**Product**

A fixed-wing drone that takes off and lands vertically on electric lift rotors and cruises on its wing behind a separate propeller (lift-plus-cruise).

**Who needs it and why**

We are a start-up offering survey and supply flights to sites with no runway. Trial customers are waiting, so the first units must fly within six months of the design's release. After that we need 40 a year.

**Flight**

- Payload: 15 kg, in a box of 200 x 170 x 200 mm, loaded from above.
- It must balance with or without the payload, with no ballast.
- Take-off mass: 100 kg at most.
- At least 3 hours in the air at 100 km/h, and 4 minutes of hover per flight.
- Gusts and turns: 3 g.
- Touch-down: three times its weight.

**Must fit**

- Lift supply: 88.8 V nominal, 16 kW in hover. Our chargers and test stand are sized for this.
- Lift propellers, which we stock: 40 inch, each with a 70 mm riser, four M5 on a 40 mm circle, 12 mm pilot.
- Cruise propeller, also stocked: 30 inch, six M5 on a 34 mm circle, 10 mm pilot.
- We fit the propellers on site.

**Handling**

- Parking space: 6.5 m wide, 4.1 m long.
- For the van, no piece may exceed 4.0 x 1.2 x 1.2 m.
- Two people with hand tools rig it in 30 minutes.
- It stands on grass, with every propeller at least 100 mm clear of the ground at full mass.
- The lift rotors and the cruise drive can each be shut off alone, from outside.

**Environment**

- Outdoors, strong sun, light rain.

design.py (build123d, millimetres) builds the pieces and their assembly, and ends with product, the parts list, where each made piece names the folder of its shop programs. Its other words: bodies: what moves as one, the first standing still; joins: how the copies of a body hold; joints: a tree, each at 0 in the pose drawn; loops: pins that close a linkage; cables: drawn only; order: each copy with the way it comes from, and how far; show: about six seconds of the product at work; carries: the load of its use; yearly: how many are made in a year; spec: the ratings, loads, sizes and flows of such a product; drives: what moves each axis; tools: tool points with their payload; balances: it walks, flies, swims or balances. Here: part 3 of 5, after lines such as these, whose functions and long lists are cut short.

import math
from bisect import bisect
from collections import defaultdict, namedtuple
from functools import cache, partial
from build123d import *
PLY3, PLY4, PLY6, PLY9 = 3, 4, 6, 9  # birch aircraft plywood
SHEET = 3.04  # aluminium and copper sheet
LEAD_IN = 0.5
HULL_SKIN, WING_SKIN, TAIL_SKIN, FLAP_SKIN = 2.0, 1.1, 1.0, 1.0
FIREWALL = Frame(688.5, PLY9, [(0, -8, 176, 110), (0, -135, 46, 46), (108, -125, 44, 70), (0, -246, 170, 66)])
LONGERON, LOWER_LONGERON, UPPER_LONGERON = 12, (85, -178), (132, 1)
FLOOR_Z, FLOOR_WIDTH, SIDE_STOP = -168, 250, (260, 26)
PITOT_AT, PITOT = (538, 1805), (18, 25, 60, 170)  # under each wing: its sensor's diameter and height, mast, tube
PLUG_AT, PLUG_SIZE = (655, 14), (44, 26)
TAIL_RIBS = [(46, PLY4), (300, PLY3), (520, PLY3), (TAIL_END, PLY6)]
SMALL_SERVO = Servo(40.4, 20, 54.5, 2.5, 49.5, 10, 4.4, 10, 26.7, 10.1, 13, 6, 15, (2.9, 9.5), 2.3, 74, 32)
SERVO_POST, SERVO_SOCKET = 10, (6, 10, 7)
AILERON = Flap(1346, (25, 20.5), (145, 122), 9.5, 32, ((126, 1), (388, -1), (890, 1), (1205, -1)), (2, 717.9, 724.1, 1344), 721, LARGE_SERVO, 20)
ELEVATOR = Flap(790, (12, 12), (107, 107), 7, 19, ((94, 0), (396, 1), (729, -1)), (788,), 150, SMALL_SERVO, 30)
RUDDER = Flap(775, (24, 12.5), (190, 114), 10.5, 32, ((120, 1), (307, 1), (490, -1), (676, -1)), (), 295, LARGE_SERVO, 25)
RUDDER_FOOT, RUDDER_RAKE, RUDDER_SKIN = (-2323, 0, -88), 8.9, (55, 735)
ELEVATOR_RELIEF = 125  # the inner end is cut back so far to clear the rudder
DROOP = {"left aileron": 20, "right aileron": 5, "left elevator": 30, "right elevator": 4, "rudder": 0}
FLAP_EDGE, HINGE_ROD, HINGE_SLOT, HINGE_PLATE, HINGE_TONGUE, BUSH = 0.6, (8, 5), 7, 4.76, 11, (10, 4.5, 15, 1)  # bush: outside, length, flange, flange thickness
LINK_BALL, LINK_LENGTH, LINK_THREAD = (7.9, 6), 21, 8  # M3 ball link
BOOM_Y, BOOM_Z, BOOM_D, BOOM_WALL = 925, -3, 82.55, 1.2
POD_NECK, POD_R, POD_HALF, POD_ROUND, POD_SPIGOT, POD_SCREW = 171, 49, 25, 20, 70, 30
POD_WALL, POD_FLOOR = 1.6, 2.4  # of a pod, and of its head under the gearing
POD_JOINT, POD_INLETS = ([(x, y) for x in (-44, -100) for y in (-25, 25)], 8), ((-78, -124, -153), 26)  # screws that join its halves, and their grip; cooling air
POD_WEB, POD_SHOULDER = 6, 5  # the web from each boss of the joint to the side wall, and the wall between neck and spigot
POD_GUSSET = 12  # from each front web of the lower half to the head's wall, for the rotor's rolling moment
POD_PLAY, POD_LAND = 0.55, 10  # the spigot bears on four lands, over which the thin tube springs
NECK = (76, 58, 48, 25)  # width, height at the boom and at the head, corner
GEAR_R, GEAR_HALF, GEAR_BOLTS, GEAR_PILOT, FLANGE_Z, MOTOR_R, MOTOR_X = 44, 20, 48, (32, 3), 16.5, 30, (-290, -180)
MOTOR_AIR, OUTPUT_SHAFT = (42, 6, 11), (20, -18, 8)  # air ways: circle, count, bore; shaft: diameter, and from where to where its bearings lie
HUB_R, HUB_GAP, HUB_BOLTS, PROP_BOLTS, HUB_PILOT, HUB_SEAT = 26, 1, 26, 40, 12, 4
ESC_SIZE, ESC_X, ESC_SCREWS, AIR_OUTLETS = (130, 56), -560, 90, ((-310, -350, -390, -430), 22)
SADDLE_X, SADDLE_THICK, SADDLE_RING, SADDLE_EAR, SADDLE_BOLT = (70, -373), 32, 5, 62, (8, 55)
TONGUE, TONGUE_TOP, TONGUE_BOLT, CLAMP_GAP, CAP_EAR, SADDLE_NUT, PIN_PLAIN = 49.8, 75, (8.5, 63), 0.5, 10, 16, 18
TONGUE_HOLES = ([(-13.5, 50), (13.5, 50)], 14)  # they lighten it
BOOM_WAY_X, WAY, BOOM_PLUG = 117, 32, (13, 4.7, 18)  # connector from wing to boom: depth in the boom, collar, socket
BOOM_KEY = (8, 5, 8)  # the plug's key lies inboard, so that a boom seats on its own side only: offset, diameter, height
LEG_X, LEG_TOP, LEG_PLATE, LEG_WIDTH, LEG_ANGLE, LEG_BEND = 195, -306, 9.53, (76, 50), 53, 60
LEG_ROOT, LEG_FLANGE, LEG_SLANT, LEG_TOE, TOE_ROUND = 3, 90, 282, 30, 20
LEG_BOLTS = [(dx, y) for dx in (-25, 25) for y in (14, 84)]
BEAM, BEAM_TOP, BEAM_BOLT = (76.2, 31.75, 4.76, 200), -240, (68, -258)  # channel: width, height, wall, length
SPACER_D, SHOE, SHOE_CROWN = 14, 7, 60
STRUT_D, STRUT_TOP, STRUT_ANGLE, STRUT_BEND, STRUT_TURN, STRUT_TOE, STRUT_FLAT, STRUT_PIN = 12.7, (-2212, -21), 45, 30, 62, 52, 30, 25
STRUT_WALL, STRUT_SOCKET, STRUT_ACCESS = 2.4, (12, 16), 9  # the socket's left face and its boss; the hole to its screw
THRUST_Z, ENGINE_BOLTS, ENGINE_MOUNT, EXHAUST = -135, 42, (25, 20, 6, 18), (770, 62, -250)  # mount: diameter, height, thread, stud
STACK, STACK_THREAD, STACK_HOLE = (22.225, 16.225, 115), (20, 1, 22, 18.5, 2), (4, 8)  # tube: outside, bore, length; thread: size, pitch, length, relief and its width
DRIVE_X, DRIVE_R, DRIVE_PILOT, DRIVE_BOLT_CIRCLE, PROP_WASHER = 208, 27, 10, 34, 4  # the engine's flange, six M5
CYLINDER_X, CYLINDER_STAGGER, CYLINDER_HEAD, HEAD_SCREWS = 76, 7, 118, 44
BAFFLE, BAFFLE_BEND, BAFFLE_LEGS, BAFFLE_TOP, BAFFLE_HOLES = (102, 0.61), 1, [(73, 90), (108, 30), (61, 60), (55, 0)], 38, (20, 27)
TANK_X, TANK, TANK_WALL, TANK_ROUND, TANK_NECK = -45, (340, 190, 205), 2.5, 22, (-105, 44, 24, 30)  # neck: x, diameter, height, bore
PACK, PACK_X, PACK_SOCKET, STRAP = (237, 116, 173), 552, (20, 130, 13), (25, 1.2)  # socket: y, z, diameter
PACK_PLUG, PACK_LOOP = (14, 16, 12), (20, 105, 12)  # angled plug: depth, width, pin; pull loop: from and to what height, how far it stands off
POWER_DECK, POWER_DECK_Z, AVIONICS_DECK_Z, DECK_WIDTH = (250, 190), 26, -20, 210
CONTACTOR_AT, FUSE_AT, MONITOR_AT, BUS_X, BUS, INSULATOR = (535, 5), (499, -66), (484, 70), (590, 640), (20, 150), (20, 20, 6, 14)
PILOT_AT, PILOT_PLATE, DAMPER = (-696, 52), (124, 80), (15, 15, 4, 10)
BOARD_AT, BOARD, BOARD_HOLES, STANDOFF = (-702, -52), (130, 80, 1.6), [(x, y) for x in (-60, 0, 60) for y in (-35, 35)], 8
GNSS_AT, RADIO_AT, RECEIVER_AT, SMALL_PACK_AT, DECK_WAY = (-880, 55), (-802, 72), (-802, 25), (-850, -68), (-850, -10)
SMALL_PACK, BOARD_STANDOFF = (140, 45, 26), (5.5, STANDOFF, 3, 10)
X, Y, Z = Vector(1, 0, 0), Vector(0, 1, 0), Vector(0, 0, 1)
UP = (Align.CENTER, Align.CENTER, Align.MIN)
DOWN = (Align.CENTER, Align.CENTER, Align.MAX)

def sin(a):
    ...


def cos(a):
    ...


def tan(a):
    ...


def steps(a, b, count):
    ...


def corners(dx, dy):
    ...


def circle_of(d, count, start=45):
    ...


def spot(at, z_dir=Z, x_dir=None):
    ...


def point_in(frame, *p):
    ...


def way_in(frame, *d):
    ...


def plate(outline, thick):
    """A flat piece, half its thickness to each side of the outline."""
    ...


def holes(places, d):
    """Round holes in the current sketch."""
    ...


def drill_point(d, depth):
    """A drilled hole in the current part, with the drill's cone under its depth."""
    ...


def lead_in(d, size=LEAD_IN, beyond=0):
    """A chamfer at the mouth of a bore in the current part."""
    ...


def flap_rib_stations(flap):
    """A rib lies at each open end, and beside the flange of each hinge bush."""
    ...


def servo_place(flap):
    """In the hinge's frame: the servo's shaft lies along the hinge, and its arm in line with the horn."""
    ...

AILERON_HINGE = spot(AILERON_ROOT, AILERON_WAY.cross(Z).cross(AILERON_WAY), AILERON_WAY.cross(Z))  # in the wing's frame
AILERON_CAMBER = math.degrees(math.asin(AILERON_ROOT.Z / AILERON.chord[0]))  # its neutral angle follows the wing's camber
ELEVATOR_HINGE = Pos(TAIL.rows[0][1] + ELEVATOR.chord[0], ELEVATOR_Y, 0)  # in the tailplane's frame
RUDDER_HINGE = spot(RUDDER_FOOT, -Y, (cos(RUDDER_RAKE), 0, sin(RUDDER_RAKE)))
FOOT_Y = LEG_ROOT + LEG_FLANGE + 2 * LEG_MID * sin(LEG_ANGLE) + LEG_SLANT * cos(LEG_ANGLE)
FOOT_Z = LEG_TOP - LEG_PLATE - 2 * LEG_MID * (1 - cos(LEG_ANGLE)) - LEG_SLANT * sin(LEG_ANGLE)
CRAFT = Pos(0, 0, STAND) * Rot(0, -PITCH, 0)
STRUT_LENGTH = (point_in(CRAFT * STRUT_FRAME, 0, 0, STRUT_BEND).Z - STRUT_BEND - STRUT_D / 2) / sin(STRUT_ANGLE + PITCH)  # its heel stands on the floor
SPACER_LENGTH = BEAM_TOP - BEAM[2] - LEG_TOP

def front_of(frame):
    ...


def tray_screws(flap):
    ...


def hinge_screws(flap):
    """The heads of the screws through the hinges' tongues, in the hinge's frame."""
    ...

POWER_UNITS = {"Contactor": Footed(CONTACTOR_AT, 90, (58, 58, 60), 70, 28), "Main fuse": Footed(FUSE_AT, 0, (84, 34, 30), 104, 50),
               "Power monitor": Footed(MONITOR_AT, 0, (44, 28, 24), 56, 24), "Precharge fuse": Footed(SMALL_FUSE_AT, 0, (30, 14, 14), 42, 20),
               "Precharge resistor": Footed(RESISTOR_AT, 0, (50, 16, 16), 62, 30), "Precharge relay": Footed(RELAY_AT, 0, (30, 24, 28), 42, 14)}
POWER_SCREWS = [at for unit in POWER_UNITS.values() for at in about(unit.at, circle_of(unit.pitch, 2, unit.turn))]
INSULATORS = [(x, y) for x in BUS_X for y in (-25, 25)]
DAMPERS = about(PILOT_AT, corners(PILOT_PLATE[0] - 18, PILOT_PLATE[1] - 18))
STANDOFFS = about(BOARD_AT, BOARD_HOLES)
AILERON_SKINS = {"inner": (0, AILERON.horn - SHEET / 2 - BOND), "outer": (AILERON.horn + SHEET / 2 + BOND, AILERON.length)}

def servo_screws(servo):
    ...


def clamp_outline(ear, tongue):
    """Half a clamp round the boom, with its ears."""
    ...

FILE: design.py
def clamp_bolts():
    return [spot((y, 0, x), Y) for y, x in corners(2 * SADDLE_BOLT[1], 2 * SADDLE_BOLT[0])]


def make_saddle():
    """The boom's axis is z, and y is up; the tongue stands between the wing's twin ribs."""
    with BuildPart() as saddle:
        extrude(clamp_outline(SADDLE_NUT, True), SADDLE_THICK / 2, both=True)
        with Locations(*clamp_bolts()):
            Cylinder(6 / 2, 60, mode=Mode.SUBTRACT)
        with Locations(*[spot((0, TONGUE_BOLT[1], way * TONGUE_BOLT[0]), X) for way in (-1, 1)]):
            Hole(6.6 / 2)
        with Locations(*TONGUE_HOLES[0]):
            Hole(TONGUE_HOLES[1] / 2)
        with Locations(spot((0, TONGUE_TOP, 0), Y)):  # the pin screw, which keeps the boom from turning
            drill_point(6.6, PIN_PLAIN)
            Hole(6 / 2, TONGUE_TOP)
    return saddle.part


def make_saddle_cap():
    with BuildPart() as cap:
        extrude(clamp_outline(CAP_EAR, False), SADDLE_THICK / 2, both=True)
        with Locations(*clamp_bolts()):
            Cylinder(6.6 / 2, 60, mode=Mode.SUBTRACT)
    return cap.part


SPIGOT_R = BOOM_D / 2 - BOOM_WALL - POD_PLAY
LAND_R = SPIGOT_R + POD_PLAY - 0.05


def pod_head(depth):
    with BuildPart() as disc:
        Cylinder(POD_R - depth, 2 * (POD_HALF - depth))
        fillet(disc.edges().filter_by(GeomType.CIRCLE), POD_ROUND - depth)
    return disc.part


def pod_neck(depth):
    width, root, tip, corner = NECK
    with BuildPart() as neck:
        for x, height, r in ((-POD_NECK - POD_SHOULDER * bool(depth), root, corner), (-8, tip, POD_ROUND + 2)):
            with BuildSketch(Plane.YZ.offset(x)):
                RectangleRounded(width - 2 * depth, height - 2 * depth, r - depth)
        loft(ruled=True)
    return neck.part


def pod_outside():
    """The boom's end: a flat round head for the rotor's gearing, a neck, and a spigot in the boom."""
    end = -POD_NECK - POD_SPIGOT
    with BuildPart() as lands:
        with BuildSketch():
            Polygon((end + 1, 0), (-POD_NECK, 0), (-POD_NECK, LAND_R), (end + 5, LAND_R), (end + 1, SPIGOT_R - 1), align=None)
        revolve(axis=Axis.X)
        with Locations(*[(0, y, z) for y, z in corners(POD_LAND + 50, POD_LAND + 50)]):
            Box(600, 50, 50, mode=Mode.SUBTRACT)
    parts = [pod_head(0), pod_neck(0), *lands.solids()]
    with BuildPart() as pod:
        with BuildSketch():
            Polygon((end, 0), (2 - POD_NECK, 0), (2 - POD_NECK, BOOM_D / 2 - 1), (1 - POD_NECK, BOOM_D / 2), (-POD_NECK, BOOM_D / 2), (-POD_NECK, SPIGOT_R),
                    (end + 1, SPIGOT_R), (end, SPIGOT_R - LEAD_IN), align=None)
        revolve(axis=Axis.X)
        for part in parts:
            add(part)
    return pod.part


def pod_room(side):
    """What the core leaves free in the upper (1) or lower (-1) half of a pod."""
    head, neck = pod_head(POD_WALL if side > 0 else POD_FLOOR), pod_neck(POD_WALL)
    with BuildPart() as room:
        with Locations(spot((2 - POD_NECK - POD_SHOULDER, 0, 0), -X)):
            Cylinder(SPIGOT_R - POD_WALL, POD_SPIGOT + 2 - POD_SHOULDER, align=UP)
        add(neck)
        add(head)
        with BuildSketch(Plane.XY.offset(side * (MOTOR_R + 0.2))):  # the boss of the boom's screw steadies the motor too
            with Locations((-POD_NECK - POD_SCREW, 0)):
                Circle(6)
        with BuildSketch():
            with Locations(*POD_JOINT[0]):
                Circle(4 if side > 0 else 5.5)
            with Locations(*[Location((x, y), 180 * (y < 0)) for x, y in POD_JOINT[0]]):
                Rectangle(POD_WEB, NECK[0] / 2, align=(Align.CENTER, Align.MIN))
        if side < 0:
            with BuildSketch():
                x, y = max(POD_JOINT[0])
                Polygon((x, y), (x + POD_WEB / 2, y), (x + POD_WEB / 2 + POD_GUSSET, NECK[0] / 2), (x, NECK[0] / 2), align=None)
                mirror(about=Plane.XZ)
            with BuildSketch(Plane.XY.offset(-GEAR_HALF)):  # seat of the bevel head
                Circle(GEAR_BOLTS / 2 + 6)
        extrude(amount=POD_R, dir=Z * side, mode=Mode.SUBTRACT)
    return room.part


def pod_openings(side):
    """Cast through a pod's wall: for the hub above, and for the cooling air below."""
    with BuildSketch() as openings:
        if side > 0:
            Circle(HUB_R + HUB_GAP)
        else:
            with Locations(*[(x, 0) for x in POD_INLETS[0]]):
                Circle(POD_INLETS[1] / 2)
    return openings.sketch


def make_pod(side):
    """A pod is cast in two halves, which close over its drive."""
    outside, room, openings = pod_outside(), pod_room(side), pod_openings(side)
    with BuildPart() as pod:
        add(outside)
        split(bisect_by=Plane.XY, keep=Keep.TOP if side > 0 else Keep.BOTTOM)
        add(room, mode=Mode.SUBTRACT)
        extrude(openings, side * POD_R, mode=Mode.SUBTRACT)
        with Locations(spot((-POD_NECK - POD_SCREW, 0, 0), Z * side)):
            Cylinder(5 / 2, BOOM_D, align=UP, mode=Mode.SUBTRACT)
        if side > 0:
            with Locations(*[spot((x, y, 0), -Z) for x, y in POD_JOINT[0]]):
                Hole(4 / 2, 11)
                drill_point(3.3, 13)
        else:
            with Locations(*[spot((x, y, -POD_HALF - 3), -Z) for x, y in POD_JOINT[0]]):
                CounterBoreHole(4.5 / 2, 8 / 2, POD_HALF + 3 - POD_JOINT[1])
            with Locations(*circle_of(GEAR_BOLTS, 4)):
                Hole(5.5 / 2)
            with Locations((0, 0, -GEAR_HALF)):
                Hole(GEAR_PILOT[0] / 2)
                lead_in(GEAR_PILOT[0])
    return pod.part


def make_rotor_hub():
    """The flat top of a pod, which turns with the output flange and takes the propeller."""
    thick = POD_HALF - FLANGE_Z
    with BuildPart() as hub:
        Cylinder(HUB_R, thick, align=UP)
        chamfer(hub.edges().sort_by(Axis.Z)[-1], 0.5)
        Hole(HUB_PILOT / 2)
        with Locations(*[(x, y, thick) for x, y in circle_of(HUB_BOLTS, 4)]):
            CounterBoreHole(4.5 / 2, 8 / 2, thick - HUB_SEAT)
        with Locations(*circle_of(PROP_BOLTS, 4, 0)):
            Hole(5 / 2)
    return hub.part


# ================================================================ Legs

def make_leg():
    """Bent from plate; the flange's top lies on z = 0, and its inner end on y = 0."""
    t, (top, toe) = LEG_PLATE, LEG_WIDTH
    knee = Axis((0, LEG_FLANGE, -t - LEG_BEND), X)
    slant = Pos(knee.position) * Rot(-LEG_ANGLE, 0, 0) * Pos(0, 0, LEG_BEND)
    with BuildPart() as leg:
        with BuildSketch():
            Rectangle(top, LEG_FLANGE, align=(Align.CENTER, Align.MIN))
            holes([(dx, y - LEG_ROOT) for dx, y in LEG_BOLTS], 6.6)
        extrude(amount=-t)
        revolve(slant * Pos(0, 0, t / 2) * Face.make_rect(top, t, Plane.XZ), knee, LEG_ANGLE)
        with BuildSketch(Plane(slant)):
            Polygon((-top / 2, 0), (top / 2, 0), (toe / 2, LEG_SLANT), (-toe / 2, LEG_SLANT), align=None)
        extrude(amount=t)
        revolve(slant * Pos(0, LEG_SLANT, t / 2) * Face.make_rect(toe, t, Plane.XZ), Axis(point_in(slant, 0, LEG_SLANT, t + LEG_BEND), X), LEG_ANGLE)
        with BuildSketch(Plane.XY.offset(FOOT_Z - LEG_TOP)) as foot:
            with Locations((0, FOOT_Y - LEG_ROOT)):
                Rectangle(toe, LEG_TOE, align=(Align.CENTER, Align.MIN))
            fillet(foot.vertices().group_by(Axis.Y)[-1], TOE_ROUND)
        extrude(amount=t)
    return leg.part


def make_shoe():
    """A crowned skid under a foot."""
    with BuildPart() as shoe:
        with BuildSketch():
            RectangleRounded(LEG_WIDTH[1] - 10, LEG_TOE - 5, 10)
        extrude(amount=-SHOE - 1)
        with Locations(spot((0, 0, SHOE_CROWN - SHOE), Y)):
            Cylinder(SHOE_CROWN, 60, mode=Mode.INTERSECT)
    return shoe.part


def make_leg_beam():
    """A channel across the belly; the top of its web lies on z = 0."""
    width, height, wall, length = BEAM
    with BuildPart() as beam:
        Box(width, length, height, align=DOWN)
        with Locations((0, 0, -wall)):
            Box(width - 2 * wall, length, height, align=DOWN, mode=Mode.SUBTRACT)
        with Locations(*[(dx, way * y, 0) for dx, y in LEG_BOLTS for way in (1, -1)]):
            Hole(CLINCH[1] / 2)
        with Locations(*[spot((0, way * BEAM_BOLT[0], BEAM_BOLT[1] - BEAM_TOP), X) for way in (1, -1)]):
            Hole(6.6 / 2)
    return beam.part


def make_leg_spacer():
    with BuildPart() as spacer:
        Cylinder(SPACER_D / 2, SPACER_LENGTH, align=UP)
        chamfer(spacer.edges().filter_by(GeomType.CIRCLE), 0.5)
        Hole(6.6 / 2)
    return spacer.part


def make_tail_strut():
    """A tube along x that bends up to a toe, which is pressed flat."""
    toe = Pos(STRUT_LENGTH, 0, STRUT_BEND) * Rot(0, -STRUT_TURN, 0) * Pos(0, 0, -STRUT_BEND)
    flat, width = STRUT_TOE - STRUT_FLAT, math.pi * (STRUT_D - STRUT_WALL) / 2 + STRUT_WALL

    def section(x):
        return Plane(toe * Plane.YZ.offset(x).location)

    with BuildPart() as strut:
        with BuildLine():
            shank = Line((0, 0, 0), (STRUT_LENGTH, 0, 0))
            heel = TangentArc(shank @ 1, toe.position, tangent=X)
            Line(heel @ 1, section(flat - 1.2 * STRUT_D).origin)
        with BuildSketch(Plane.YZ):
            Circle(STRUT_D / 2)
            Circle(STRUT_D / 2 - STRUT_WALL, mode=Mode.SUBTRACT)
        sweep()
        for depth, mode in ((0, Mode.ADD), (STRUT_WALL, Mode.SUBTRACT)):
            with BuildSketch(section(flat - 1.2 * STRUT_D)):
                Circle(STRUT_D / 2 - depth)
            with BuildSketch(section(flat)):
                Rectangle(width - 2 * depth, max(2 * (STRUT_WALL - depth), 0.1))
            loft(ruled=True, mode=mode)
        with BuildSketch(section(flat)):
            Rectangle(width, 2 * STRUT_WALL)
        extrude(amount=STRUT_FLAT)
        with Locations(spot((STRUT_PIN, 0, 0), Y)):
            Cylinder(4.2 / 2, 20, mode=Mode.SUBTRACT)
    return strut.part


# ================================================================ Fuel and electrics

def tank_body(depth):
    x, d, height, _ = TANK_NECK
    with BuildPart() as body:
        with Locations((0, 0, depth)):
            Box(*(size - 2 * depth for size in TANK), align=UP)
        fillet(body.edges(), TANK_ROUND - depth)
        with Locations((x, 0, TANK[2] - 10)):
            Cylinder(d / 2 - depth, height + 10 - depth, align=UP)
        fillet(body.edges(Select.LAST).filter_by(GeomType.CIRCLE).sort_by(Axis.Z)[0], 6 + depth)
        fillet(body.edges().sort_by(Axis.Z)[-1], 6 - depth)
    return body.part


def make_tank():
    """12 litres, 9 kg of fuel, at the centre of gravity; it lifts out through the main hatch."""
    with BuildPart() as tank:
        add(tank_body(0))
        add(tank_body(TANK_WALL), mode=Mode.SUBTRACT)
        with Locations((TANK_NECK[0], 0, TANK[2] + TANK_NECK[2])):
            Cylinder(TANK_NECK[3] / 2, 12, mode=Mode.SUBTRACT)
    return tank.part


DRIVE_BOLTS = circle_of(DRIVE_BOLT_CIRCLE, 6)


def make_propeller_washer():
    """It clamps the cruise propeller to the engine's flange, and stays on the flange while the propeller is off."""
    with BuildPart() as washer:
        Cylinder(HUB_R, PROP_WASHER, align=UP)
        chamfer(washer.edges().sort_by(Axis.Z)[-1], 1)
        Hole((DRIVE_PILOT + 0.2) / 2)
        with Locations(*DRIVE_BOLTS):
            Hole(5.5 / 2)
    return washer.part


def make_exhaust_stack():
    """It screws into the silencer through the cowl, so that the cowl comes off; its cross hole takes a tommy bar, and then locking wire."""
    (d, bore, length), (size, _, grip, relief, groove) = STACK, STACK_THREAD
    with BuildPart() as stack:
        with BuildSketch(Plane.XZ):
            Polygon((bore / 2, 0), (bore / 2, -length), (d / 2, -length), (d / 2, -grip), (relief / 2, -grip), (relief / 2, groove - grip), (size / 2, groove - grip),
                    (size / 2, -0.7), (size / 2 - 0.7, 0), align=None)
        revolve(axis=Axis.Z)
        with Locations(spot((0, 0, STACK_HOLE[1] - length), X)):
            Cylinder(STACK_HOLE[0] / 2, 2 * d, mode=Mode.SUBTRACT)
    return stack.part


def baffle_corners():
    """The corners of a baffle's inside, from the edge of its top; x points down, and y out from the cylinder's head."""
    points, heading = [Vector(-BAFFLE_TOP, -BAFFLE_LEGS[0][0])], 90
    for length, fold in BAFFLE_LEGS:
        points.append(points[-1] + Vector(cos(heading), sin(heading)) * length)
        heading -= fold
    return points


def baffle_holes():
    """x and diameter of the holes in its floor. One takes the exhaust stack, on either side; the other lets air out."""
    return [(way * (ENGINE_X + CYLINDER_X - EXHAUST[0]), BAFFLE_HOLES[1]) for way in (-1, 1)]

def make_baffle():
    width, thick = BAFFLE
    with BuildPart() as baffle:
        with BuildSketch(Plane.YZ):
            with BuildLine():
                FilletPolyline(*baffle_corners(), radius=BAFFLE_BEND)
                offset(amount=thick, side=Side.LEFT)
            make_face()
        extrude(amount=width / 2, both=True)
        with BuildSketch():
            with Locations((CYLINDER_STAGGER, 0)):
                Circle(BAFFLE_HOLES[0] / 2)
                with Locations((0, -HEAD_SCREWS / 2), (0, HEAD_SCREWS / 2)):
                    Circle(5.5 / 2)
        extrude(amount=2, both=True, mode=Mode.SUBTRACT)
        for x, d in baffle_holes():
            with Locations(spot((x, baffle_corners()[-1].X, EXHAUST[1] - CYLINDER_HEAD), Y)):
                Cylinder(d / 2, 4, mode=Mode.SUBTRACT)
    return baffle.part


BUS_TERMINALS = (-65, 0, 65)


def make_bus_bar():
    with BuildSketch() as outline:
        RectangleRounded(*BUS, 3)
        holes([(0, y) for y in (-25, 25, *BUS_TERMINALS)], 6.6)
    return plate(outline.sketch, SHEET)


def make_pilot_plate():
    with BuildSketch() as outline:
        RectangleRounded(*PILOT_PLATE, 8)
        holes(corners(PILOT_PLATE[0] - 18, PILOT_PLATE[1] - 18), 4.5)
    return plate(outline.sketch, PLY3)


def make_servo_board():
    """Fuses each servo by itself, makes the autopilot's 5 V from either battery, times the precharge, and switches lift rail and ignition apart."""
    with BuildPart() as board:
        with BuildSketch():
            Rectangle(*BOARD[:2])
            holes(BOARD_HOLES, 3.2)
        extrude(amount=BOARD[2])
    return board.part


# ================================================================ Bought parts

CLINCH = (11, 8.7, 4)  # self-clinching nut M6: body, shank, height
NUTS = {3: (5.5, 2.4, 4), 4: (7, 3.2, 5), 6: (10, 5.2, 7)}  # ISO 10511: across flats, hexagon, height
CAP_HEADS = {2.5: (4.5, 2), 3: (5.5, 2.5), 4: (7, 3), 5: (8.5, 4), 6: (10, 5)}  # ISO 4762: head, key
BUTTON_HEADS = {3: (5.7, 2), 4: (7.6, 2.5), 5: (9.5, 3), 6: (10.5, 4)}  # ISO 7380: head, key


def make_cap_screw(d, length):
    head, key = CAP_HEADS[d]
    with BuildPart() as screw:
        Cylinder(head / 2, d, align=UP)
        chamfer(screw.edges().sort_by(Axis.Z)[-1], d / 12)
        Cylinder(d / 2, length, align=DOWN)
        with BuildSketch(Plane.XY.offset(d)):
            RegularPolygon(key / 2, 6, major_radius=False)
        extrude(amount=-0.55 * d, mode=Mode.SUBTRACT)
    return screw.part


def make_button_screw(d, length):
    head, key = BUTTON_HEADS[d]
    with BuildPart() as screw:
        with BuildSketch(Plane.XZ):
            Polygon((0, -length), (d / 2, -length), (d / 2, 0), (head / 2, 0), (head / 2, 0.1 * d), (0.4 * head, 0.34 * d), (0.22 * head, 0.55 * d), (0, 0.55 * d), align=None)
        revolve(axis=Axis.Z)
        with BuildSketch(Plane.XY.offset(0.55 * d)):
            RegularPolygon(key / 2, 6, major_radius=False)
        extrude(amount=-0.35 * d, mode=Mode.SUBTRACT)
    return screw.part


def make_tapping_screw(d, length):
    with BuildPart() as screw:
        with BuildSketch(Plane.XZ):
            Polygon((0, -length), (0.1 * d, -length), (d / 2, 0.8 * d - length), (d / 2, 0), (0.95 * d, 0), (0.95 * d, 0.48 * d), (0.62 * d, 0.83 * d), (0, 0.83 * d), align=None)
        revolve(axis=Axis.Z)
        with Locations((0, 0, 0.83 * d)):
            for turn in (0, 90):
                Box(d, 0.2 * d, 0.9 * d, rotation=(0, 0, turn), mode=Mode.SUBTRACT)
    return screw.part


def make_lock_nut(d):
    flats, hexagon, height = NUTS[d]
    with BuildPart() as nut:
        with BuildSketch():
            RegularPolygon(flats / 2, 6, major_radius=False)
        extrude(amount=hexagon)
        Cylinder(0.45 * flats, height, align=UP)
        Hole(d / 2)
    return nut.part


def make_nut(d, flats, height):
    with BuildPart() as nut:
        with BuildSketch():
            RegularPolygon(flats / 2, 6, major_radius=False)
            Circle(d / 2, mode=Mode.SUBTRACT)
        extrude(amount=height)
    return nut.part


def make_ring(d, bore, low, high):
    """A tube, washer or insert along z."""
    with BuildPart() as ring:
        with BuildSketch(Plane.XY.offset(low)):
            Circle(d / 2)
            if bore:
                Circle(bore / 2, mode=Mode.SUBTRACT)
        extrude(amount=high - low)
    return ring.part


def make_tube(tube):
    return make_ring(tube.d, tube.bore, tube.start, tube.end)


def make_flanged(flange, thick, d, length, bore):
    """A bush, nut or plug whose flange stands on z = 0, with its body below."""
    with BuildPart() as piece:
        Cylinder(flange / 2, thick, align=UP)
        Cylinder(d / 2, length, align=DOWN)
        if bore:
            Hole(bore / 2)
    return piece.part


def make_stud_mount(d, height, thread, stud):
    """A rubber mount, insulator or standoff: a stud below z = 0, a tapped hole in its top."""
    with BuildPart() as mount:
        Cylinder(d / 2, height, align=UP)
        Cylinder(thread / 2, stud, align=DOWN)
        with Locations((0, 0, height)):
            Hole(thread / 2, min(1.8 * thread, height - 2))
    return mount.part


def make_servo_case(servo):
    mid = servo.axis - servo.length / 2
    with BuildPart() as case:
        with BuildSketch(Plane.XY.offset(-servo.down)):
            with Locations((mid, 0)):
                RectangleRounded(servo.length, servo.width, 1.5)
        extrude(amount=servo.up + servo.down)
        with BuildSketch():
            with Locations((mid, 0)):
                RectangleRounded(servo.ears, servo.width, 2)
            holes(servo_screws(servo), servo.hole)
        extrude(amount=servo.ear)
        Cylinder(servo.boss / 2, servo.up + 2, align=UP)
        with Locations((servo.axis + SERVO_SOCKET[0] / 2, 0, 8 - servo.down)):
            Box(*SERVO_SOCKET)
        with Locations((0, 0, servo.up + 2)):
            Hole(servo.spline / 2 + 0.05, 6)
    return case.part


def make_servo_arm(servo):
    """The servo's output shaft with its aluminium arm."""
    with BuildPart() as output:
        with BuildSketch(Plane.XY.offset(servo.arm_z - SHEET / 2)):
            Polygon((0, -5.5), (servo.arm, -4), (servo.arm, 4), (0, 5.5), align=None)
            Circle(servo.spline / 2 + 3)
            with Locations((servo.arm, 0)):
                Circle(4.2)
                Circle(3.1 / 2, mode=Mode.SUBTRACT)
        extrude(amount=SHEET)
        with Locations((0, 0, servo.up - 3.9)):
            Cylinder(servo.spline / 2, servo.arm_z - servo.up + 7, align=UP)
    return output.part


def make_link_eye():
    """The ball's bore is z; the tapped shank points to +x."""
    with BuildPart() as eye:
        Cylinder(6, 4.5)
        with Locations(spot((0, 0, 0), X)):
            Cylinder(2.2, 12, align=UP)
        with Locations(spot((LINK_LENGTH, 0, 0), X)):
            Cylinder(3.25, 11, align=DOWN)
            Hole(3 / 2, LINK_THREAD + 2)
        Sphere(LINK_BALL[0] / 2 + 0.03, mode=Mode.SUBTRACT)
    return eye.part


def make_link_ball():
    with BuildPart() as ball:
        Sphere(LINK_BALL[0] / 2)
        Box(10, 10, LINK_BALL[1], mode=Mode.INTERSECT)
        Hole(3 / 2)
    return ball.part


def pushrod_length(servo):
    return servo.reach - 2 * (LINK_LENGTH - LINK_THREAD)


def make_lift_motor():
    """The motor's open case along x, the tube round its shaft, and the bevel head."""
    (rear, front), (d, low, high), (circle, count, bore) = MOTOR_X, OUTPUT_SHAFT, MOTOR_AIR
    with BuildPart() as case:
        Cylinder(GEAR_R, 2 * GEAR_HALF)
        fillet(case.edges().filter_by(GeomType.CIRCLE), 14)
        with Locations((0, 0, -GEAR_HALF)):
            Cylinder(GEAR_PILOT[0] / 2 - 0.03, GEAR_PILOT[1], align=DOWN)
        with BuildSketch():
            Polygon((rear, 0), (0, 0), (0, 15), (front + 4, 15), (front, MOTOR_R - 4), (front - 4, MOTOR_R), (rear + 2, MOTOR_R), (rear, MOTOR_R - 2), align=None)
        revolve(axis=Axis.X)
        with BuildSketch(Plane.YZ.offset(rear)):
            with Locations(*circle_of(circle, count, 0)):
                Circle(bore / 2)
        extrude(amount=front - rear + 5, mode=Mode.SUBTRACT)
        with Locations((0, 0, GEAR_HALF)):
            Hole(HUB_R + HUB_GAP, GEAR_HALF - FLANGE_Z + HUB_GAP)
            CounterBoreHole(d / 2 + 0.05, HUB_BOLTS / 2 + 5.3, GEAR_HALF - high + 0.1, GEAR_HALF - low + 0.1)
        with Locations(*[(x, y, -GEAR_HALF) for x, y in circle_of(GEAR_BOLTS, 4)]):
            Cylinder(5 / 2, 9, align=UP, mode=Mode.SUBTRACT)
    return case.part


def make_lift_output():
    with BuildPart() as shaft:
        with BuildSketch(Plane.XZ):
            r, pilot, (d, low, high) = HUB_BOLTS / 2 + 5, HUB_PILOT / 2 - 0.02, OUTPUT_SHAFT
            Polygon((0, low), (d / 2, low), (d / 2, high), (r, high), (r, FLANGE_Z), (pilot, FLANGE_Z), (pilot, FLANGE_Z + 3), (0, FLANGE_Z + 3), align=None)
        revolve(axis=Axis.Z)
        with Locations(*[(x, y, FLANGE_Z) for x, y in circle_of(HUB_BOLTS, 4)]):
            Hole(4 / 2)
    return shaft.part


ESC_BASE = BOOM_D / 2 - BOOM_WALL - 0.01


def make_controller():
    """It lies on the boom, which is its heat sink."""
    with BuildPart() as case:
        Box(*ESC_SIZE, BOOM_D, align=DOWN)
        Cylinder(ESC_BASE, 200, rotation=(0, 90, 0), mode=Mode.INTERSECT)
        with Locations(*[(way * ESC_SCREWS / 2, 0, -ESC_BASE - 1) for way in (-1, 1)]):
            Cylinder(4 / 2, 11, align=UP, mode=Mode.SUBTRACT)
    return case.part


ENGINE_X = front_of(FIREWALL) + ENGINE_MOUNT[1]
ENGINE_NOSE, DRIVE_FACE = 172, spot((DRIVE_X, 0, 0), X, Y)
HEADS = [spot((CYLINDER_X, way * CYLINDER_HEAD, 0), Y * way, X * way) for way in (1, -1)]  # where the baffles lie, along the engine
HEAD_HOLES = [head * Pos(CYLINDER_STAGGER, y, 0) for head in HEADS for y in (-HEAD_SCREWS / 2, HEAD_SCREWS / 2)]


def make_engine():
    """A two-stroke flat twin along x, from its mounting plate, with silencers, throttle body and control unit."""
    stack_x, stack_y, stack_z = EXHAUST[0] - ENGINE_X, EXHAUST[1], EXHAUST[2] - THRUST_Z
    with BuildPart() as engine:
        with BuildSketch(Plane.YZ):
            RectangleRounded(2 * ENGINE_BOLTS + 20, 2 * ENGINE_BOLTS + 20, 10)
            holes(corners(2 * ENGINE_BOLTS, 2 * ENGINE_BOLTS), 6.6)
        extrude(amount=6)
        with BuildSketch():
            Polygon((0, 0), (ENGINE_NOSE, 0), (ENGINE_NOSE, 22), (135, 26), (120, 40), (25, 40), (6, 32), (0, 32), align=None)
        revolve(axis=Axis.X)
        for way in (-1, 1):
            with Locations(spot((CYLINDER_X + CYLINDER_STAGGER * way, 0, 0), Y * way, X)):
                Cylinder(26, CYLINDER_HEAD, align=UP)
                Cylinder(9, 140, align=UP)  # spark plug cap
                with Locations(*[(0, 0, z) for z in range(58, CYLINDER_HEAD, 8)]):
                    Box(72, 68, 2.5)
            with Locations((stack_x + 18, way * stack_y, stack_z + 26)):
                Box(90, 40, 52)  # silencer
            with Locations((CYLINDER_X + CYLINDER_STAGGER * way, way * stack_y, -45)):
                Box(24, 22, 50)
        with Locations((70, 0, 58)):
            Box(70, 56, 44)  # throttle body with its actuator, and the control unit
        with Locations(*[(stack_x, way * stack_y, stack_z) for way in (-1, 1)]):
            Cylinder(STACK_THREAD[0] / 2, STACK_THREAD[2] + 3, align=UP, mode=Mode.SUBTRACT)
        with Locations(spot((ENGINE_NOSE, 0, 0), X)):
            Hole(10.05, 60)
        with Locations(*HEAD_HOLES):
            Hole(5 / 2, 10)
    return engine.part


def make_crankshaft():
    """The shaft's end, with the flange for a 30 inch propeller."""
    with BuildPart() as shaft:
        with BuildSketch():
            Polygon((ENGINE_NOSE - 59.9, 0), (DRIVE_X + 20, 0), (DRIVE_X + 20, DRIVE_PILOT / 2), (DRIVE_X, DRIVE_PILOT / 2), (DRIVE_X, DRIVE_R), (DRIVE_X - 10, DRIVE_R),
                    (DRIVE_X - 16, 18), (ENGINE_NOSE + 0.1, 18), (ENGINE_NOSE + 0.1, 10), (ENGINE_NOSE - 59.9, 10), align=None)
        revolve(axis=Axis.X)
        with Locations(*[DRIVE_FACE * Pos(x, y, 0) for x, y in DRIVE_BOLTS]):
            Hole(5 / 2, 10)
    return shaft.part


def make_case(length, width, height, radius=3):
    """A battery, radio or receiver that stands on z = 0."""
    with BuildPart() as case:
        Box(length, width, height, align=UP)
        fillet(case.edges().filter_by(Axis.X), radius)
    return case.part


def make_pack():
    """A lift battery; its two keyed sockets and its pull loop lie in its rear face."""
    (y, z, d), (low, high, reach) = PACK_SOCKET, PACK_LOOP
    with BuildPart() as pack:
        add(make_case(*PACK, 8))
        with Locations(*[spot((-PACK[0] / 2, way * y, z), -X) for way in (-1, 1)]):
            Hole(d / 2, PACK_PLUG[2])
        with BuildSketch(Plane.XZ):
            with Locations((-PACK[0] / 2, (low + high) / 2)):
                RectangleRounded(2 * reach, high - low, reach - 2)
                RectangleRounded(2 * reach - 4, high - low - 4, reach - 4, mode=Mode.SUBTRACT)
        extrude(amount=STRAP[0] / 2, both=True)
    return pack.part


def make_pack_plug():
    """An angled plug; its pin points to -z."""
    depth, width, pin = PACK_PLUG
    with BuildPart() as plug:
        with BuildSketch():
            RectangleRounded(width, width, 3)
        extrude(amount=depth)
        Cylinder(PACK_SOCKET[2] / 2, pin - 1, align=DOWN)
    return plug.part


def make_pad(size):
    """A length of foam strip, as thick as it is sold."""
    with BuildPart() as pad:
        Box(*size)
    return pad.part


def make_strap(outline, radius):
    """A webbing loop round an outline in the yz plane."""
    with BuildPart() as strap:
        with BuildSketch(Plane.YZ) as loop:
            Polygon(*outline, align=None)
            fillet(loop.vertices().group_by(Axis.Y)[-1], radius)
            inner = loop.face()
            offset(amount=STRAP[1])
            add(inner, mode=Mode.SUBTRACT)
        extrude(amount=STRAP[0] / 2, both=True)
    return strap.part


def make_bay_strap(width, height, radius):
    """Round the lower longerons, a floor and what stands on it."""
    y, z = LOWER_LONGERON
    left = [(y + LONGERON / 2, z - LONGERON / 2), (width / 2, FLOOR_Z - PLY4), (width / 2, FLOOR_Z + height)]
    return make_strap(left + [(-y, z) for y, z in left[::-1]], radius)


def make_small_strap():
    half = SMALL_PACK[1] / 2 + 0.2
    return make_strap([(half, -PLY4), (half, SMALL_PACK[2]), (-half, SMALL_PACK[2]), (-half, -PLY4)], 3)


def make_tank_cap():
    """An expanding rubber stopper with the feed, vent and fuelling tubes and a level probe; the pickups inside the tank are left out"""
    with BuildPart() as cap:
        Cylinder(TANK_NECK[1] / 2, 6, align=UP)
        Cylinder(TANK_NECK[3] / 2, 14, align=DOWN)
        Cylinder(3, TANK[2] + TANK_NECK[2] - 10, align=DOWN)
        with Locations(*circle_of(16, 4, 0)):
            Cylinder(2.5, 16, align=UP)
    return cap.part


def make_plug(depth):
    """One half of the wing's connector; its mating face lies on z = 0."""
    with BuildPart() as body:
        with BuildSketch():
            RectangleRounded(*PLUG_SIZE, 4)
        extrude(amount=depth + 12)
        with BuildSketch(Plane.XY.offset(depth)):
            RectangleRounded(PLUG_SIZE[0] + 6, PLUG_SIZE[1] + 6, 5)
        extrude(amount=2)
    return body.part


def make_boom_socket():
    """Its plate fits between the wing's twin ribs; its mating face lies on z = 0."""
    with BuildPart() as body:
        Cylinder(WAY / 2 - 2, BOOM_PLUG[2], align=UP)
        with Locations((0, 0, BOOM_PLUG[2])):
            Box(TONGUE, WAY + 4, 6, align=DOWN)
        with Locations(spot((BOOM_KEY[0], 0, 0), -Z)):
            Hole(BOOM_KEY[1] / 2 + 0.2, BOOM_KEY[2] + 1)
    return body.part


def make_boom_plug():
    """Its collar stands on the boom, and its key lies toward +x."""
    offset, d, height = BOOM_KEY
    with BuildPart() as body:
        Cylinder(WAY / 2 + 3, BOOM_PLUG[1], align=UP)
        Cylinder(WAY / 2 - 0.1, BOOM_PLUG[0], align=DOWN)
        with Locations((offset, 0, BOOM_PLUG[1])):
            Cylinder(d / 2, height, align=UP)
        chamfer(body.edges().sort_by(Axis.Z)[-1], 1)
    return body.part


def make_footed(size, pitch, studs):
    """A contactor, relay, fuse holder, sensor, valve or pump on a foot with two screw holes along x; studs."""
    length, width, height = size
    with BuildPart() as unit:
        with BuildSketch():
            RectangleRounded(pitch + 12, min(width, 30), 4)
            holes([(-pitch / 2, 0), (pitch / 2, 0)], 4.5)
        extrude(amount=3)
        with BuildSketch():
            RectangleRounded(length, width, 0.45 * width if length == width else 3)
        extrude(amount=height)
        with Locations((-studs / 2, 0, height), (studs / 2, 0, height)):
            Cylinder(width / 10, 10, align=UP)
    return unit.part


def make_autopilot():
    with BuildPart() as pilot:
        with BuildSketch():
            RectangleRounded(94, 44, 4)
        extrude(amount=17)
        with BuildSketch():
            RectangleRounded(38, 38, 5)  # the damped cube with the inertial sensors
        extrude(amount=31)
    return pilot.part


def make_gnss():
    with BuildPart() as puck:
        Cylinder(36, 17, align=UP)
        fillet(puck.edges().sort_by(Axis.Z)[-1], 8)
    return puck.part


def make_airspeed_probe():
    """A pitot-static tube on a mast; its flange lies under z = 0, and its sensor above."""
    d, height, mast, tube = PITOT
    with BuildPart() as probe:
        Cylinder(d / 2, height, align=UP)
        Cylinder(d / 2 + 5, 1.5, align=DOWN)
        Cylinder(4, mast + 5, align=DOWN)
        with Locations(spot((tube, 0, -mast), X)):
            Cylinder(3, tube, align=DOWN)
            Hole(1, 20)
    return probe.part


def make_switch(toggle):
    """A toggle switch; the panel's face lies on z = 0."""
    with BuildPart() as switch:
        with Locations((0, 0, -HULL_SKIN - toggle.body[1] ** 2 / 800)):
            Box(*toggle.body, align=DOWN)
            Cylinder(toggle.bush / 2, HULL_SKIN + 5.5, align=UP)
        Cylinder(toggle.bush / 4, 15, align=UP)
    return switch.part


def make_thumb_screw():
    """DIN 464, M5 x 12."""
    with BuildPart() as screw:
        Cylinder(5 / 2, 12, align=DOWN)
        Cylinder(10 / 2, 11.5, align=UP)
        with Locations((0, 0, 11.5)):
            Cylinder(20 / 2, 4, align=DOWN)
    return screw.part

# ================================================================ Putting it together

AT, BODIES = defaultdict(list), {"frame": []}
JOINS, JOINTS, LOOPS, DRIVES, CABLES, ORDER = [], [], [], [], [], []
HANDS = {1: "left", -1: "right"}
WASHER = {4: 0.8, 6: 1.6}  # ISO 7089


def listed(v):
    return [round(c, 4) for c in v]


def mirrored(place, flip):
    """The place on the right side for a piece that is symmetric, or mirrored, along its own axis flip."""
    at, x, z = [Vector(v.X, -v.Y, v.Z) for v in (place.position, way_in(place, *X), way_in(place, *Z))]
    return spot(at, -z if flip == "z" else z, -x if flip == "x" else x)


class Jig:
    """A group that is built up in a frame of its own. Places and ways are given for the left side; hand -1 mirrors them."""

    def __init__(self, name, frame=Location(), hand=0, body="frame"):
        self.name, self.frame, self.hand, self.body = f"{HANDS[hand]} {name}" if hand else name, frame, hand, body
        self.steps = []

    def side(self, hand, frame=Location()):
        """The same group, for work on one side of it or in another frame."""
        other = Jig(self.name, self.frame * frame, 0, self.body)
        other.hand, other.steps = hand, self.steps
        return other

    def world(self, place, flip="y"):
        return CRAFT * (mirrored(self.frame * place, flip) if self.hand < 0 else self.frame * place)

    def point(self, p):
        return self.world(Pos(p)).position

    def way(self, d):
        return self.point(d) - self.point(Vector())

    def step(self, copies, way=None, travel=0):
        """way: where they come from, or a list of straight moves from their place outward."""
        if isinstance(way, list):
            self.steps.append({"put": copies, "path": [listed(self.way(move)) for move in way]})
        else:
            self.steps.append({"put": copies} | ({"from": listed(self.way(way)), "travel": travel} if travel else {}))

    def copy(self, name, place, flip="y", body=None, **joins):
        AT[name].append(self.world(place, flip))
        copy = f"{name}-{len(AT[name])}"
        BODIES.setdefault(body or self.body, []).append(copy)
        for kind, others in joins.items():
            join(kind, copy, others)
        return copy

    def put(self, name, place, way=None, travel=0, **more):
        copy = self.copy(name, place, **more)
        self.step([copy], way, travel)
        return copy

    def drive(self, name, place, travel, **more):
        """A screw, nut, washer or insert comes along its own z."""
        return self.put(name, place, way_in(place, *Z), travel, **more)

    def bolt(self, name, head, d, grip, washers=False, **more):
        """A screw and its lock nut, on the two faces of what they clamp."""
        far, lift = head * Pos(0, 0, -grip) * Rot(180, 0, 0), WASHER[d] if washers else 0
        for face in (head, far) * washers:
            self.drive(f"Washer M{d}", face, 8, **more)
        self.drive(name, head * Pos(0, 0, lift), int(name.split("x")[-1]) + 2, **more)
        self.drive(f"Lock nut M{d}", far * Pos(0, 0, lift), 12, **more)

    def tie(self, name, place, *round_what):
        self.steps.append({"put": [self.copy(name, place, tie=round_what)], "in_place": "tied"})

    def mount(self, group, way=None, travel=0):
        ORDER.append({"group": group.name, "steps": group.steps})
        self.step([f"@{group.name}"], way, travel)

    def hinge(self, name, on, moves, place, limits=None, flip="z"):
        """A joint about the z of place. On the right side it turns as the mirror image does, or with flip "y" about the mirrored axis."""
        at = self.world(place, flip)
        JOINTS.append({"name": name, "type": "hinge", "on": on, "moves": moves, "at": listed(at.position), "axis": listed(way_in(at, *Z))} | ({"range": limits} if limits else {}))

    def cable(self, d, colour, *corners, bend=0):
        """A lead along straight lines, with a bend of three diameters or more at each corner."""
        p = [self.point(Vector(c)) for c in corners]
        ways = [(b - a).normalized() for a, b in zip(p, p[1:])]
        through = [(p[0], ways[0])]
        for corner, a, b in zip(p[1:], ways, ways[1:]):
            reach = (bend or 3.2 * d) * tan(a.get_angle(b) / 2)
            through += [(corner - a * reach, a), (corner + b * reach, b)]
        through.append((p[-1], ways[-1]))
        add_cable(d, colour, through)

    def coil(self, d, colour, start, end, radius, angle, turns):
        """A lead that winds round the x axis, and leaves both its ends straight."""
        def point(t):
            a = angle + 360 * turns * t * t * (3 - 2 * t)
            return self.point(Vector(start + (end - start) * t, radius * sin(a), -radius * cos(a)))

        add_cable(d, colour, [(point(t), (point(t + 1e-4) - point(t - 1e-4)).normalized()) for t in steps(0, 1, 8 * turns)])


def add_cable(d, colour, through):
    CABLES.append({"d": d, "finish": f"{colour} rubber", "through": [["frame", listed(at), listed(way)] for at, way in through]})


def join(kind, copy, others):
    JOINS.extend([copy, other, kind] for other in ([others] if isinstance(others, str) else others))


def across(x):
    """The place of a frame."""
    return Plane.YZ.offset(x).location


def chordwise(y):
    """The place of a rib."""
    return Plane.XZ.offset(-y).location


def spanwise(tube):
    return spot((tube.x, 0, tube.z), Y)


def half_name(name, hand):
    return f"{HANDS[hand].capitalize()} {name}"


TURNED_UP = Rot(180, 0, 0)


# ---- Control surfaces
Control = namedtuple("Control", "name flap hinge kind neutral rated peak")  # kind: the servo's; torques in N m
AILERONS = Control("aileron", AILERON, AILERON_HINGE, "Large", AILERON_CAMBER, 5, 8)
ELEVATORS = Control("elevator", ELEVATOR, ELEVATOR_HINGE, "Small", 0, 3.5, 4.5)
RUDDERS = Control("rudder", RUDDER, RUDDER_HINGE, "Large", 0, 5, 8)
ROD_SPANS = {"aileron": (0.5, AILERON.length - 0.5), "elevator": (60, ELEVATOR.length - 0.5), "rudder": (100, 700)}


def control_name(jig, control):
    return f"{HANDS[jig.hand]} {control.name}" if jig.hand else control.name


def hanging(jig, control):
    return -DROOP[control_name(jig, control)] - control.neutral


def servo_lead(control):
    """The last two corners of a servo's lead, which plugs into the front of its case."""
    servo = control.flap.servo
    return [point_in(control.hinge * servo_place(control.flap), servo.axis + SERVO_SOCKET[0] + x, 0, 8 - servo.down) for x in (30, 0)]


def fit_bay(jig, control, web):
    """The hinges' blocks and the servo's bay are bonded to the web."""
    for s, _ in control.flap.hinges:
        jig.put("Hinge block", control.hinge * Pos(control.flap.web + PLY4, s, 0), way_in(control.hinge, *X), 10, glue=web)
    return jig.put(f"{control_name(jig, control).capitalize()} servo bay", control.hinge, way_in(control.hinge, 0, 0, -1), 80, glue=web)


def fit_servo(jig, control):
    """The servo is screwed to its tray on the bench, and the tray goes in from outside."""
    flap, servo, name = control.flap, control.flap.servo, control_name(jig, control)
    tray, here = Jig(f"{control.name} servo", jig.frame * control.hinge, jig.hand), jig.side(jig.hand, control.hinge)
    tray.put(f"{name.capitalize()} servo tray", Location())
    yoke = tray.side(jig.hand, servo_place(flap))
    unit = [yoke.copy(f"{control.kind} servo", Location()), yoke.copy(f"{control.kind} servo arm", Rot(0, 0, -90 - hanging(jig, control)), body=f"{name} arm")]
    yoke.step(unit, Y, 80)
    for x, y in servo_screws(servo):
        yoke.drive("Tapping screw {}x{}".format(*servo.screw), Pos(x, y, servo.ear), 30)
    here.mount(tray, -Z, 80)
    for screw in tray_screws(flap):
        here.drive("Tapping screw {}x{}".format(*SMALL_SERVO.screw), screw, 20)
    DRIVES.append({"joint": name, "by": unit, "rated": control.rated, "peak": control.peak, "speed": 300, "brake": False})


def fit_flap(jig, control):
    """Ribs, horn and hinges are threaded on the hinge rod, and closed in by two skins. The hinges' tongues go through the web and are screwed, so that the surface comes off."""
    flap, name, hand, label = control.flap, control_name(jig, control), jig.hand or 1, control.name.capitalize()
    angle, droop = hanging(jig, control), DROOP[name]
    part = Jig(control.name, jig.frame * control.hinge * Rot(0, angle, 0), jig.hand, name)
    rod = part.put(f"{label} hinge rod", spot((0, 0, 0), Y))
    stations = flap_rib_stations(flap)
    ribs = {}
    for s, way in sorted([*((s, "rib") for s in stations), (flap.horn, "horn"), *flap.hinges], key=lambda row: row[0]):
        travel = flap.length - s + 20
        if way in ("rib", "horn"):
            number = "" if flap is ELEVATOR or way == "horn" else f" {stations.index(s) + 1}"
            ribs[s] = part.put(f"{label} {way}{number}", chordwise(s), Y, travel, flip="z", glue=rod)
        else:
            eye = Rot(0, -angle, 0) * spot((0, s, 0), Y * (way or 1), X)
            bracket = part.copy(f"{control.kind} hinge bracket", eye, body="frame")
            bush = part.copy("Hinge bush", eye * Pos(0, 0, HINGE_PLATE / 2), body="frame", press=bracket)
            for copy in (bracket, bush)[::way or 1]:
                part.step([copy], Y, travel)

    def close(upper, lower, span):
        inside = [rib for s, rib in ribs.items() if span[0] < s < span[1]]
        below = part.put(lower, TURNED_UP, -Z, 70, glue=inside)
        return below, part.put(upper, Location(), Z, 70, glue=[*inside, below])

    if flap is AILERON:
        join("glue", ribs[flap.horn], [ribs[s] for s in flap.ribs[1:3]])
        for section, span in AILERON_SKINS.items():
            close(half_name(f"{section} aileron skin", hand), half_name(f"{section} aileron skin", -hand), span)
    elif flap is ELEVATOR:
        skins = close(half_name("upper elevator skin", hand), half_name("lower elevator skin", hand), (0, flap.length))
        inward = Vector(ELEVATOR_RELIEF, flap.chord[0]).normalized()
        part.put("Elevator end", spot(inward * PLY3 / 2, inward, inward.cross(Z)), -Y, 30, flip="z", glue=skins)
    else:
        skins = close("Right rudder skin", "Left rudder skin", RUDDER_SKIN)
        part.put("Rudder top", Location(), Y, 40, glue=skins)
        part.put("Rudder foot", Location(), -Y, 40, glue=skins)
    jig.mount(part, way_in(control.hinge, -1, 0, 0), 80)
    for screw in hinge_screws(flap):
        jig.drive("Cap screw M2.5x16", control.hinge * screw, 50)
    fit_servo(jig, control)

    # The pushrod makes a parallelogram with the horn and the servo's arm
    servo, link = flap.servo, Jig(f"{control.name} pushrod", jig.frame * control.hinge, jig.hand, f"{name} pushrod")
    pivot = point_in(Rot(0, angle, 0), 0, flap.horn - (SHEET + LINK_BALL[1]) / 2, -servo.arm)
    ends = {name: spot(pivot, -Y, X), f"{name} arm": spot(pivot + X * servo.reach, -Y, -X)}
    link.put(f"{control.kind} pushrod", spot(pivot + X * (LINK_LENGTH - LINK_THREAD), -X))
    for body, end in ends.items():
        link.put("Jam nut M3", end * spot((LINK_LENGTH, 0, 0), X, Y), way_in(end, -1, 0, 0), 15)
        link.step([link.copy("Ball link", end), link.copy("Link ball", end, body=body)], way_in(end, -1, 0, 0), 15)
    jig.mount(link, way_in(control.hinge, 0, 0, -1), 40)
    here = jig.side(jig.hand, control.hinge)
    for body, end in ends.items():
        here.bolt("Cap screw M3x16", end * Pos(0, 0, LINK_BALL[1] / 2), 3, LINK_BALL[1] + SHEET, body=body)
    here.hinge(name, "frame", name, spot((0, flap.horn, 0), Y), [droop - flap.travel, droop + flap.travel])
    here.hinge(f"{name} servo", "frame", f"{name} arm", spot((servo.reach, flap.horn, 0), Y))
    here.hinge(f"{name} link", f"{name} arm", f"{name} pushrod", spot(pivot + X * servo.reach, Y))
    LOOPS.append({"between": [f"{name} pushrod", name], "at": listed(here.point(pivot)), "axis": listed(here.way(Y))})


# ---- Fuselage
FLOOR_NAMES = ("Tank floor", "Payload floor", "Battery floor")
LIP_NAMES = ("Rear hatch rear lip", "Rear hatch front lip", "Main hatch rear lip", "Main hatch front lip", "Upper cowl lip", "Lower cowl lip")
LIP_FRAMES = ("Front ring", "Bay frame", "Rear wing frame", "Front frame", "Firewall", "Firewall")
RADIO, RECEIVER = (70, 44, 18), (48, 26, 14)
TAIL_ROOT = TAIL_RIBS[0][0] - PLY4 / 2
BUS_Z, BOARD_Z, PILOT_Z = POWER_DECK_Z + INSULATOR[1], AVIONICS_DECK_Z + STANDOFF, AVIONICS_DECK_Z + DAMPER[1] + PLY3


def stud_mount(jig, name, sizes, place, panel, washer=False):
    """A mount whose stud goes through a panel into a lock nut."""
    far, d = place * Pos(0, 0, -panel) * TURNED_UP, sizes[2]
    jig.drive(name, place, 25)
    if washer:
        jig.drive(f"Washer M{d}", far, 15)
    jig.drive(f"Lock nut M{d}", far * Pos(0, 0, WASHER[d] if washer else 0), 15)


def power_deck():
    deck = Jig("power deck")
    deck.put("Power deck", Pos(0, 0, POWER_DECK_Z - PLY4 / 2))
    for name, part in POWER_UNITS.items():
        deck.drive(name, Pos(*part.at, POWER_DECK_Z) * Rot(0, 0, part.turn), 80)
    for at in POWER_SCREWS:
        deck.bolt("Cap screw M4x16", Pos(*at, POWER_DECK_Z + 3), 4, 3 + PLY4)
    for at in INSULATORS:
        stud_mount(deck, "Insulator", INSULATOR, Pos(*at, POWER_DECK_Z), PLY4, True)
    for x in BUS_X:
        bar = Jig(f"bus bar {BUS_X.index(x) + 1}")
        bar.put("Bus bar", Pos(x, 0, BUS_Z + SHEET / 2))
        for y in BUS_TERMINALS:
            bar.bolt("Cap screw M6x16", Pos(x, y, BUS_Z + SHEET), 6, SHEET)
        deck.mount(bar, Z, 60)
    for at in INSULATORS:
        deck.drive("Cap screw M6x12", Pos(*at, BUS_Z + SHEET), 20)
    return deck


def avionics_deck():
    deck, top = Jig("avionics deck"), partial(Pos, Z=AVIONICS_DECK_Z)
    panel = deck.put("Avionics deck", Pos(0, 0, AVIONICS_DECK_Z - PLY4 / 2))
    for at in DAMPERS:
        stud_mount(deck, "Damper", DAMPER, top(*at), PLY4)
    tray = deck.drive("Autopilot plate", Pos(*PILOT_AT, PILOT_Z - PLY3 / 2), 30)
    for at in DAMPERS:
        deck.drive("Button screw M4x8", Pos(*at, PILOT_Z), 20)
    deck.drive("Autopilot", Pos(*PILOT_AT, PILOT_Z), 40, glue=tray)
    for at in STANDOFFS:
        stud_mount(deck, "Standoff", BOARD_STANDOFF, top(*at), PLY4)
    deck.drive("Servo board", Pos(*BOARD_AT, BOARD_Z), 50)
    for at in STANDOFFS:
        deck.drive("Cap screw M3x6", Pos(*at, BOARD_Z + BOARD[2]), 20)
    for name, at in (("Satellite receiver", GNSS_AT), ("Telemetry radio", RADIO_AT), ("Control receiver", RECEIVER_AT)):
        deck.drive(name, top(*at), 50, glue=panel)
    deck.tie("Small strap", top(*SMALL_PACK_AT), deck.drive("Servo battery", top(*SMALL_PACK_AT), 50), panel)
    return deck


def leg_beam():
    beam = Jig("leg beam")
    channel = beam.put("Leg beam", Pos(LEG_X, 0, BEAM_TOP))
    for dx, y in LEG_BOLTS:
        for way in (1, -1):
            beam.drive("Clinch nut", Pos(LEG_X + dx, way * y, BEAM_TOP), 10, press=channel)
    return beam
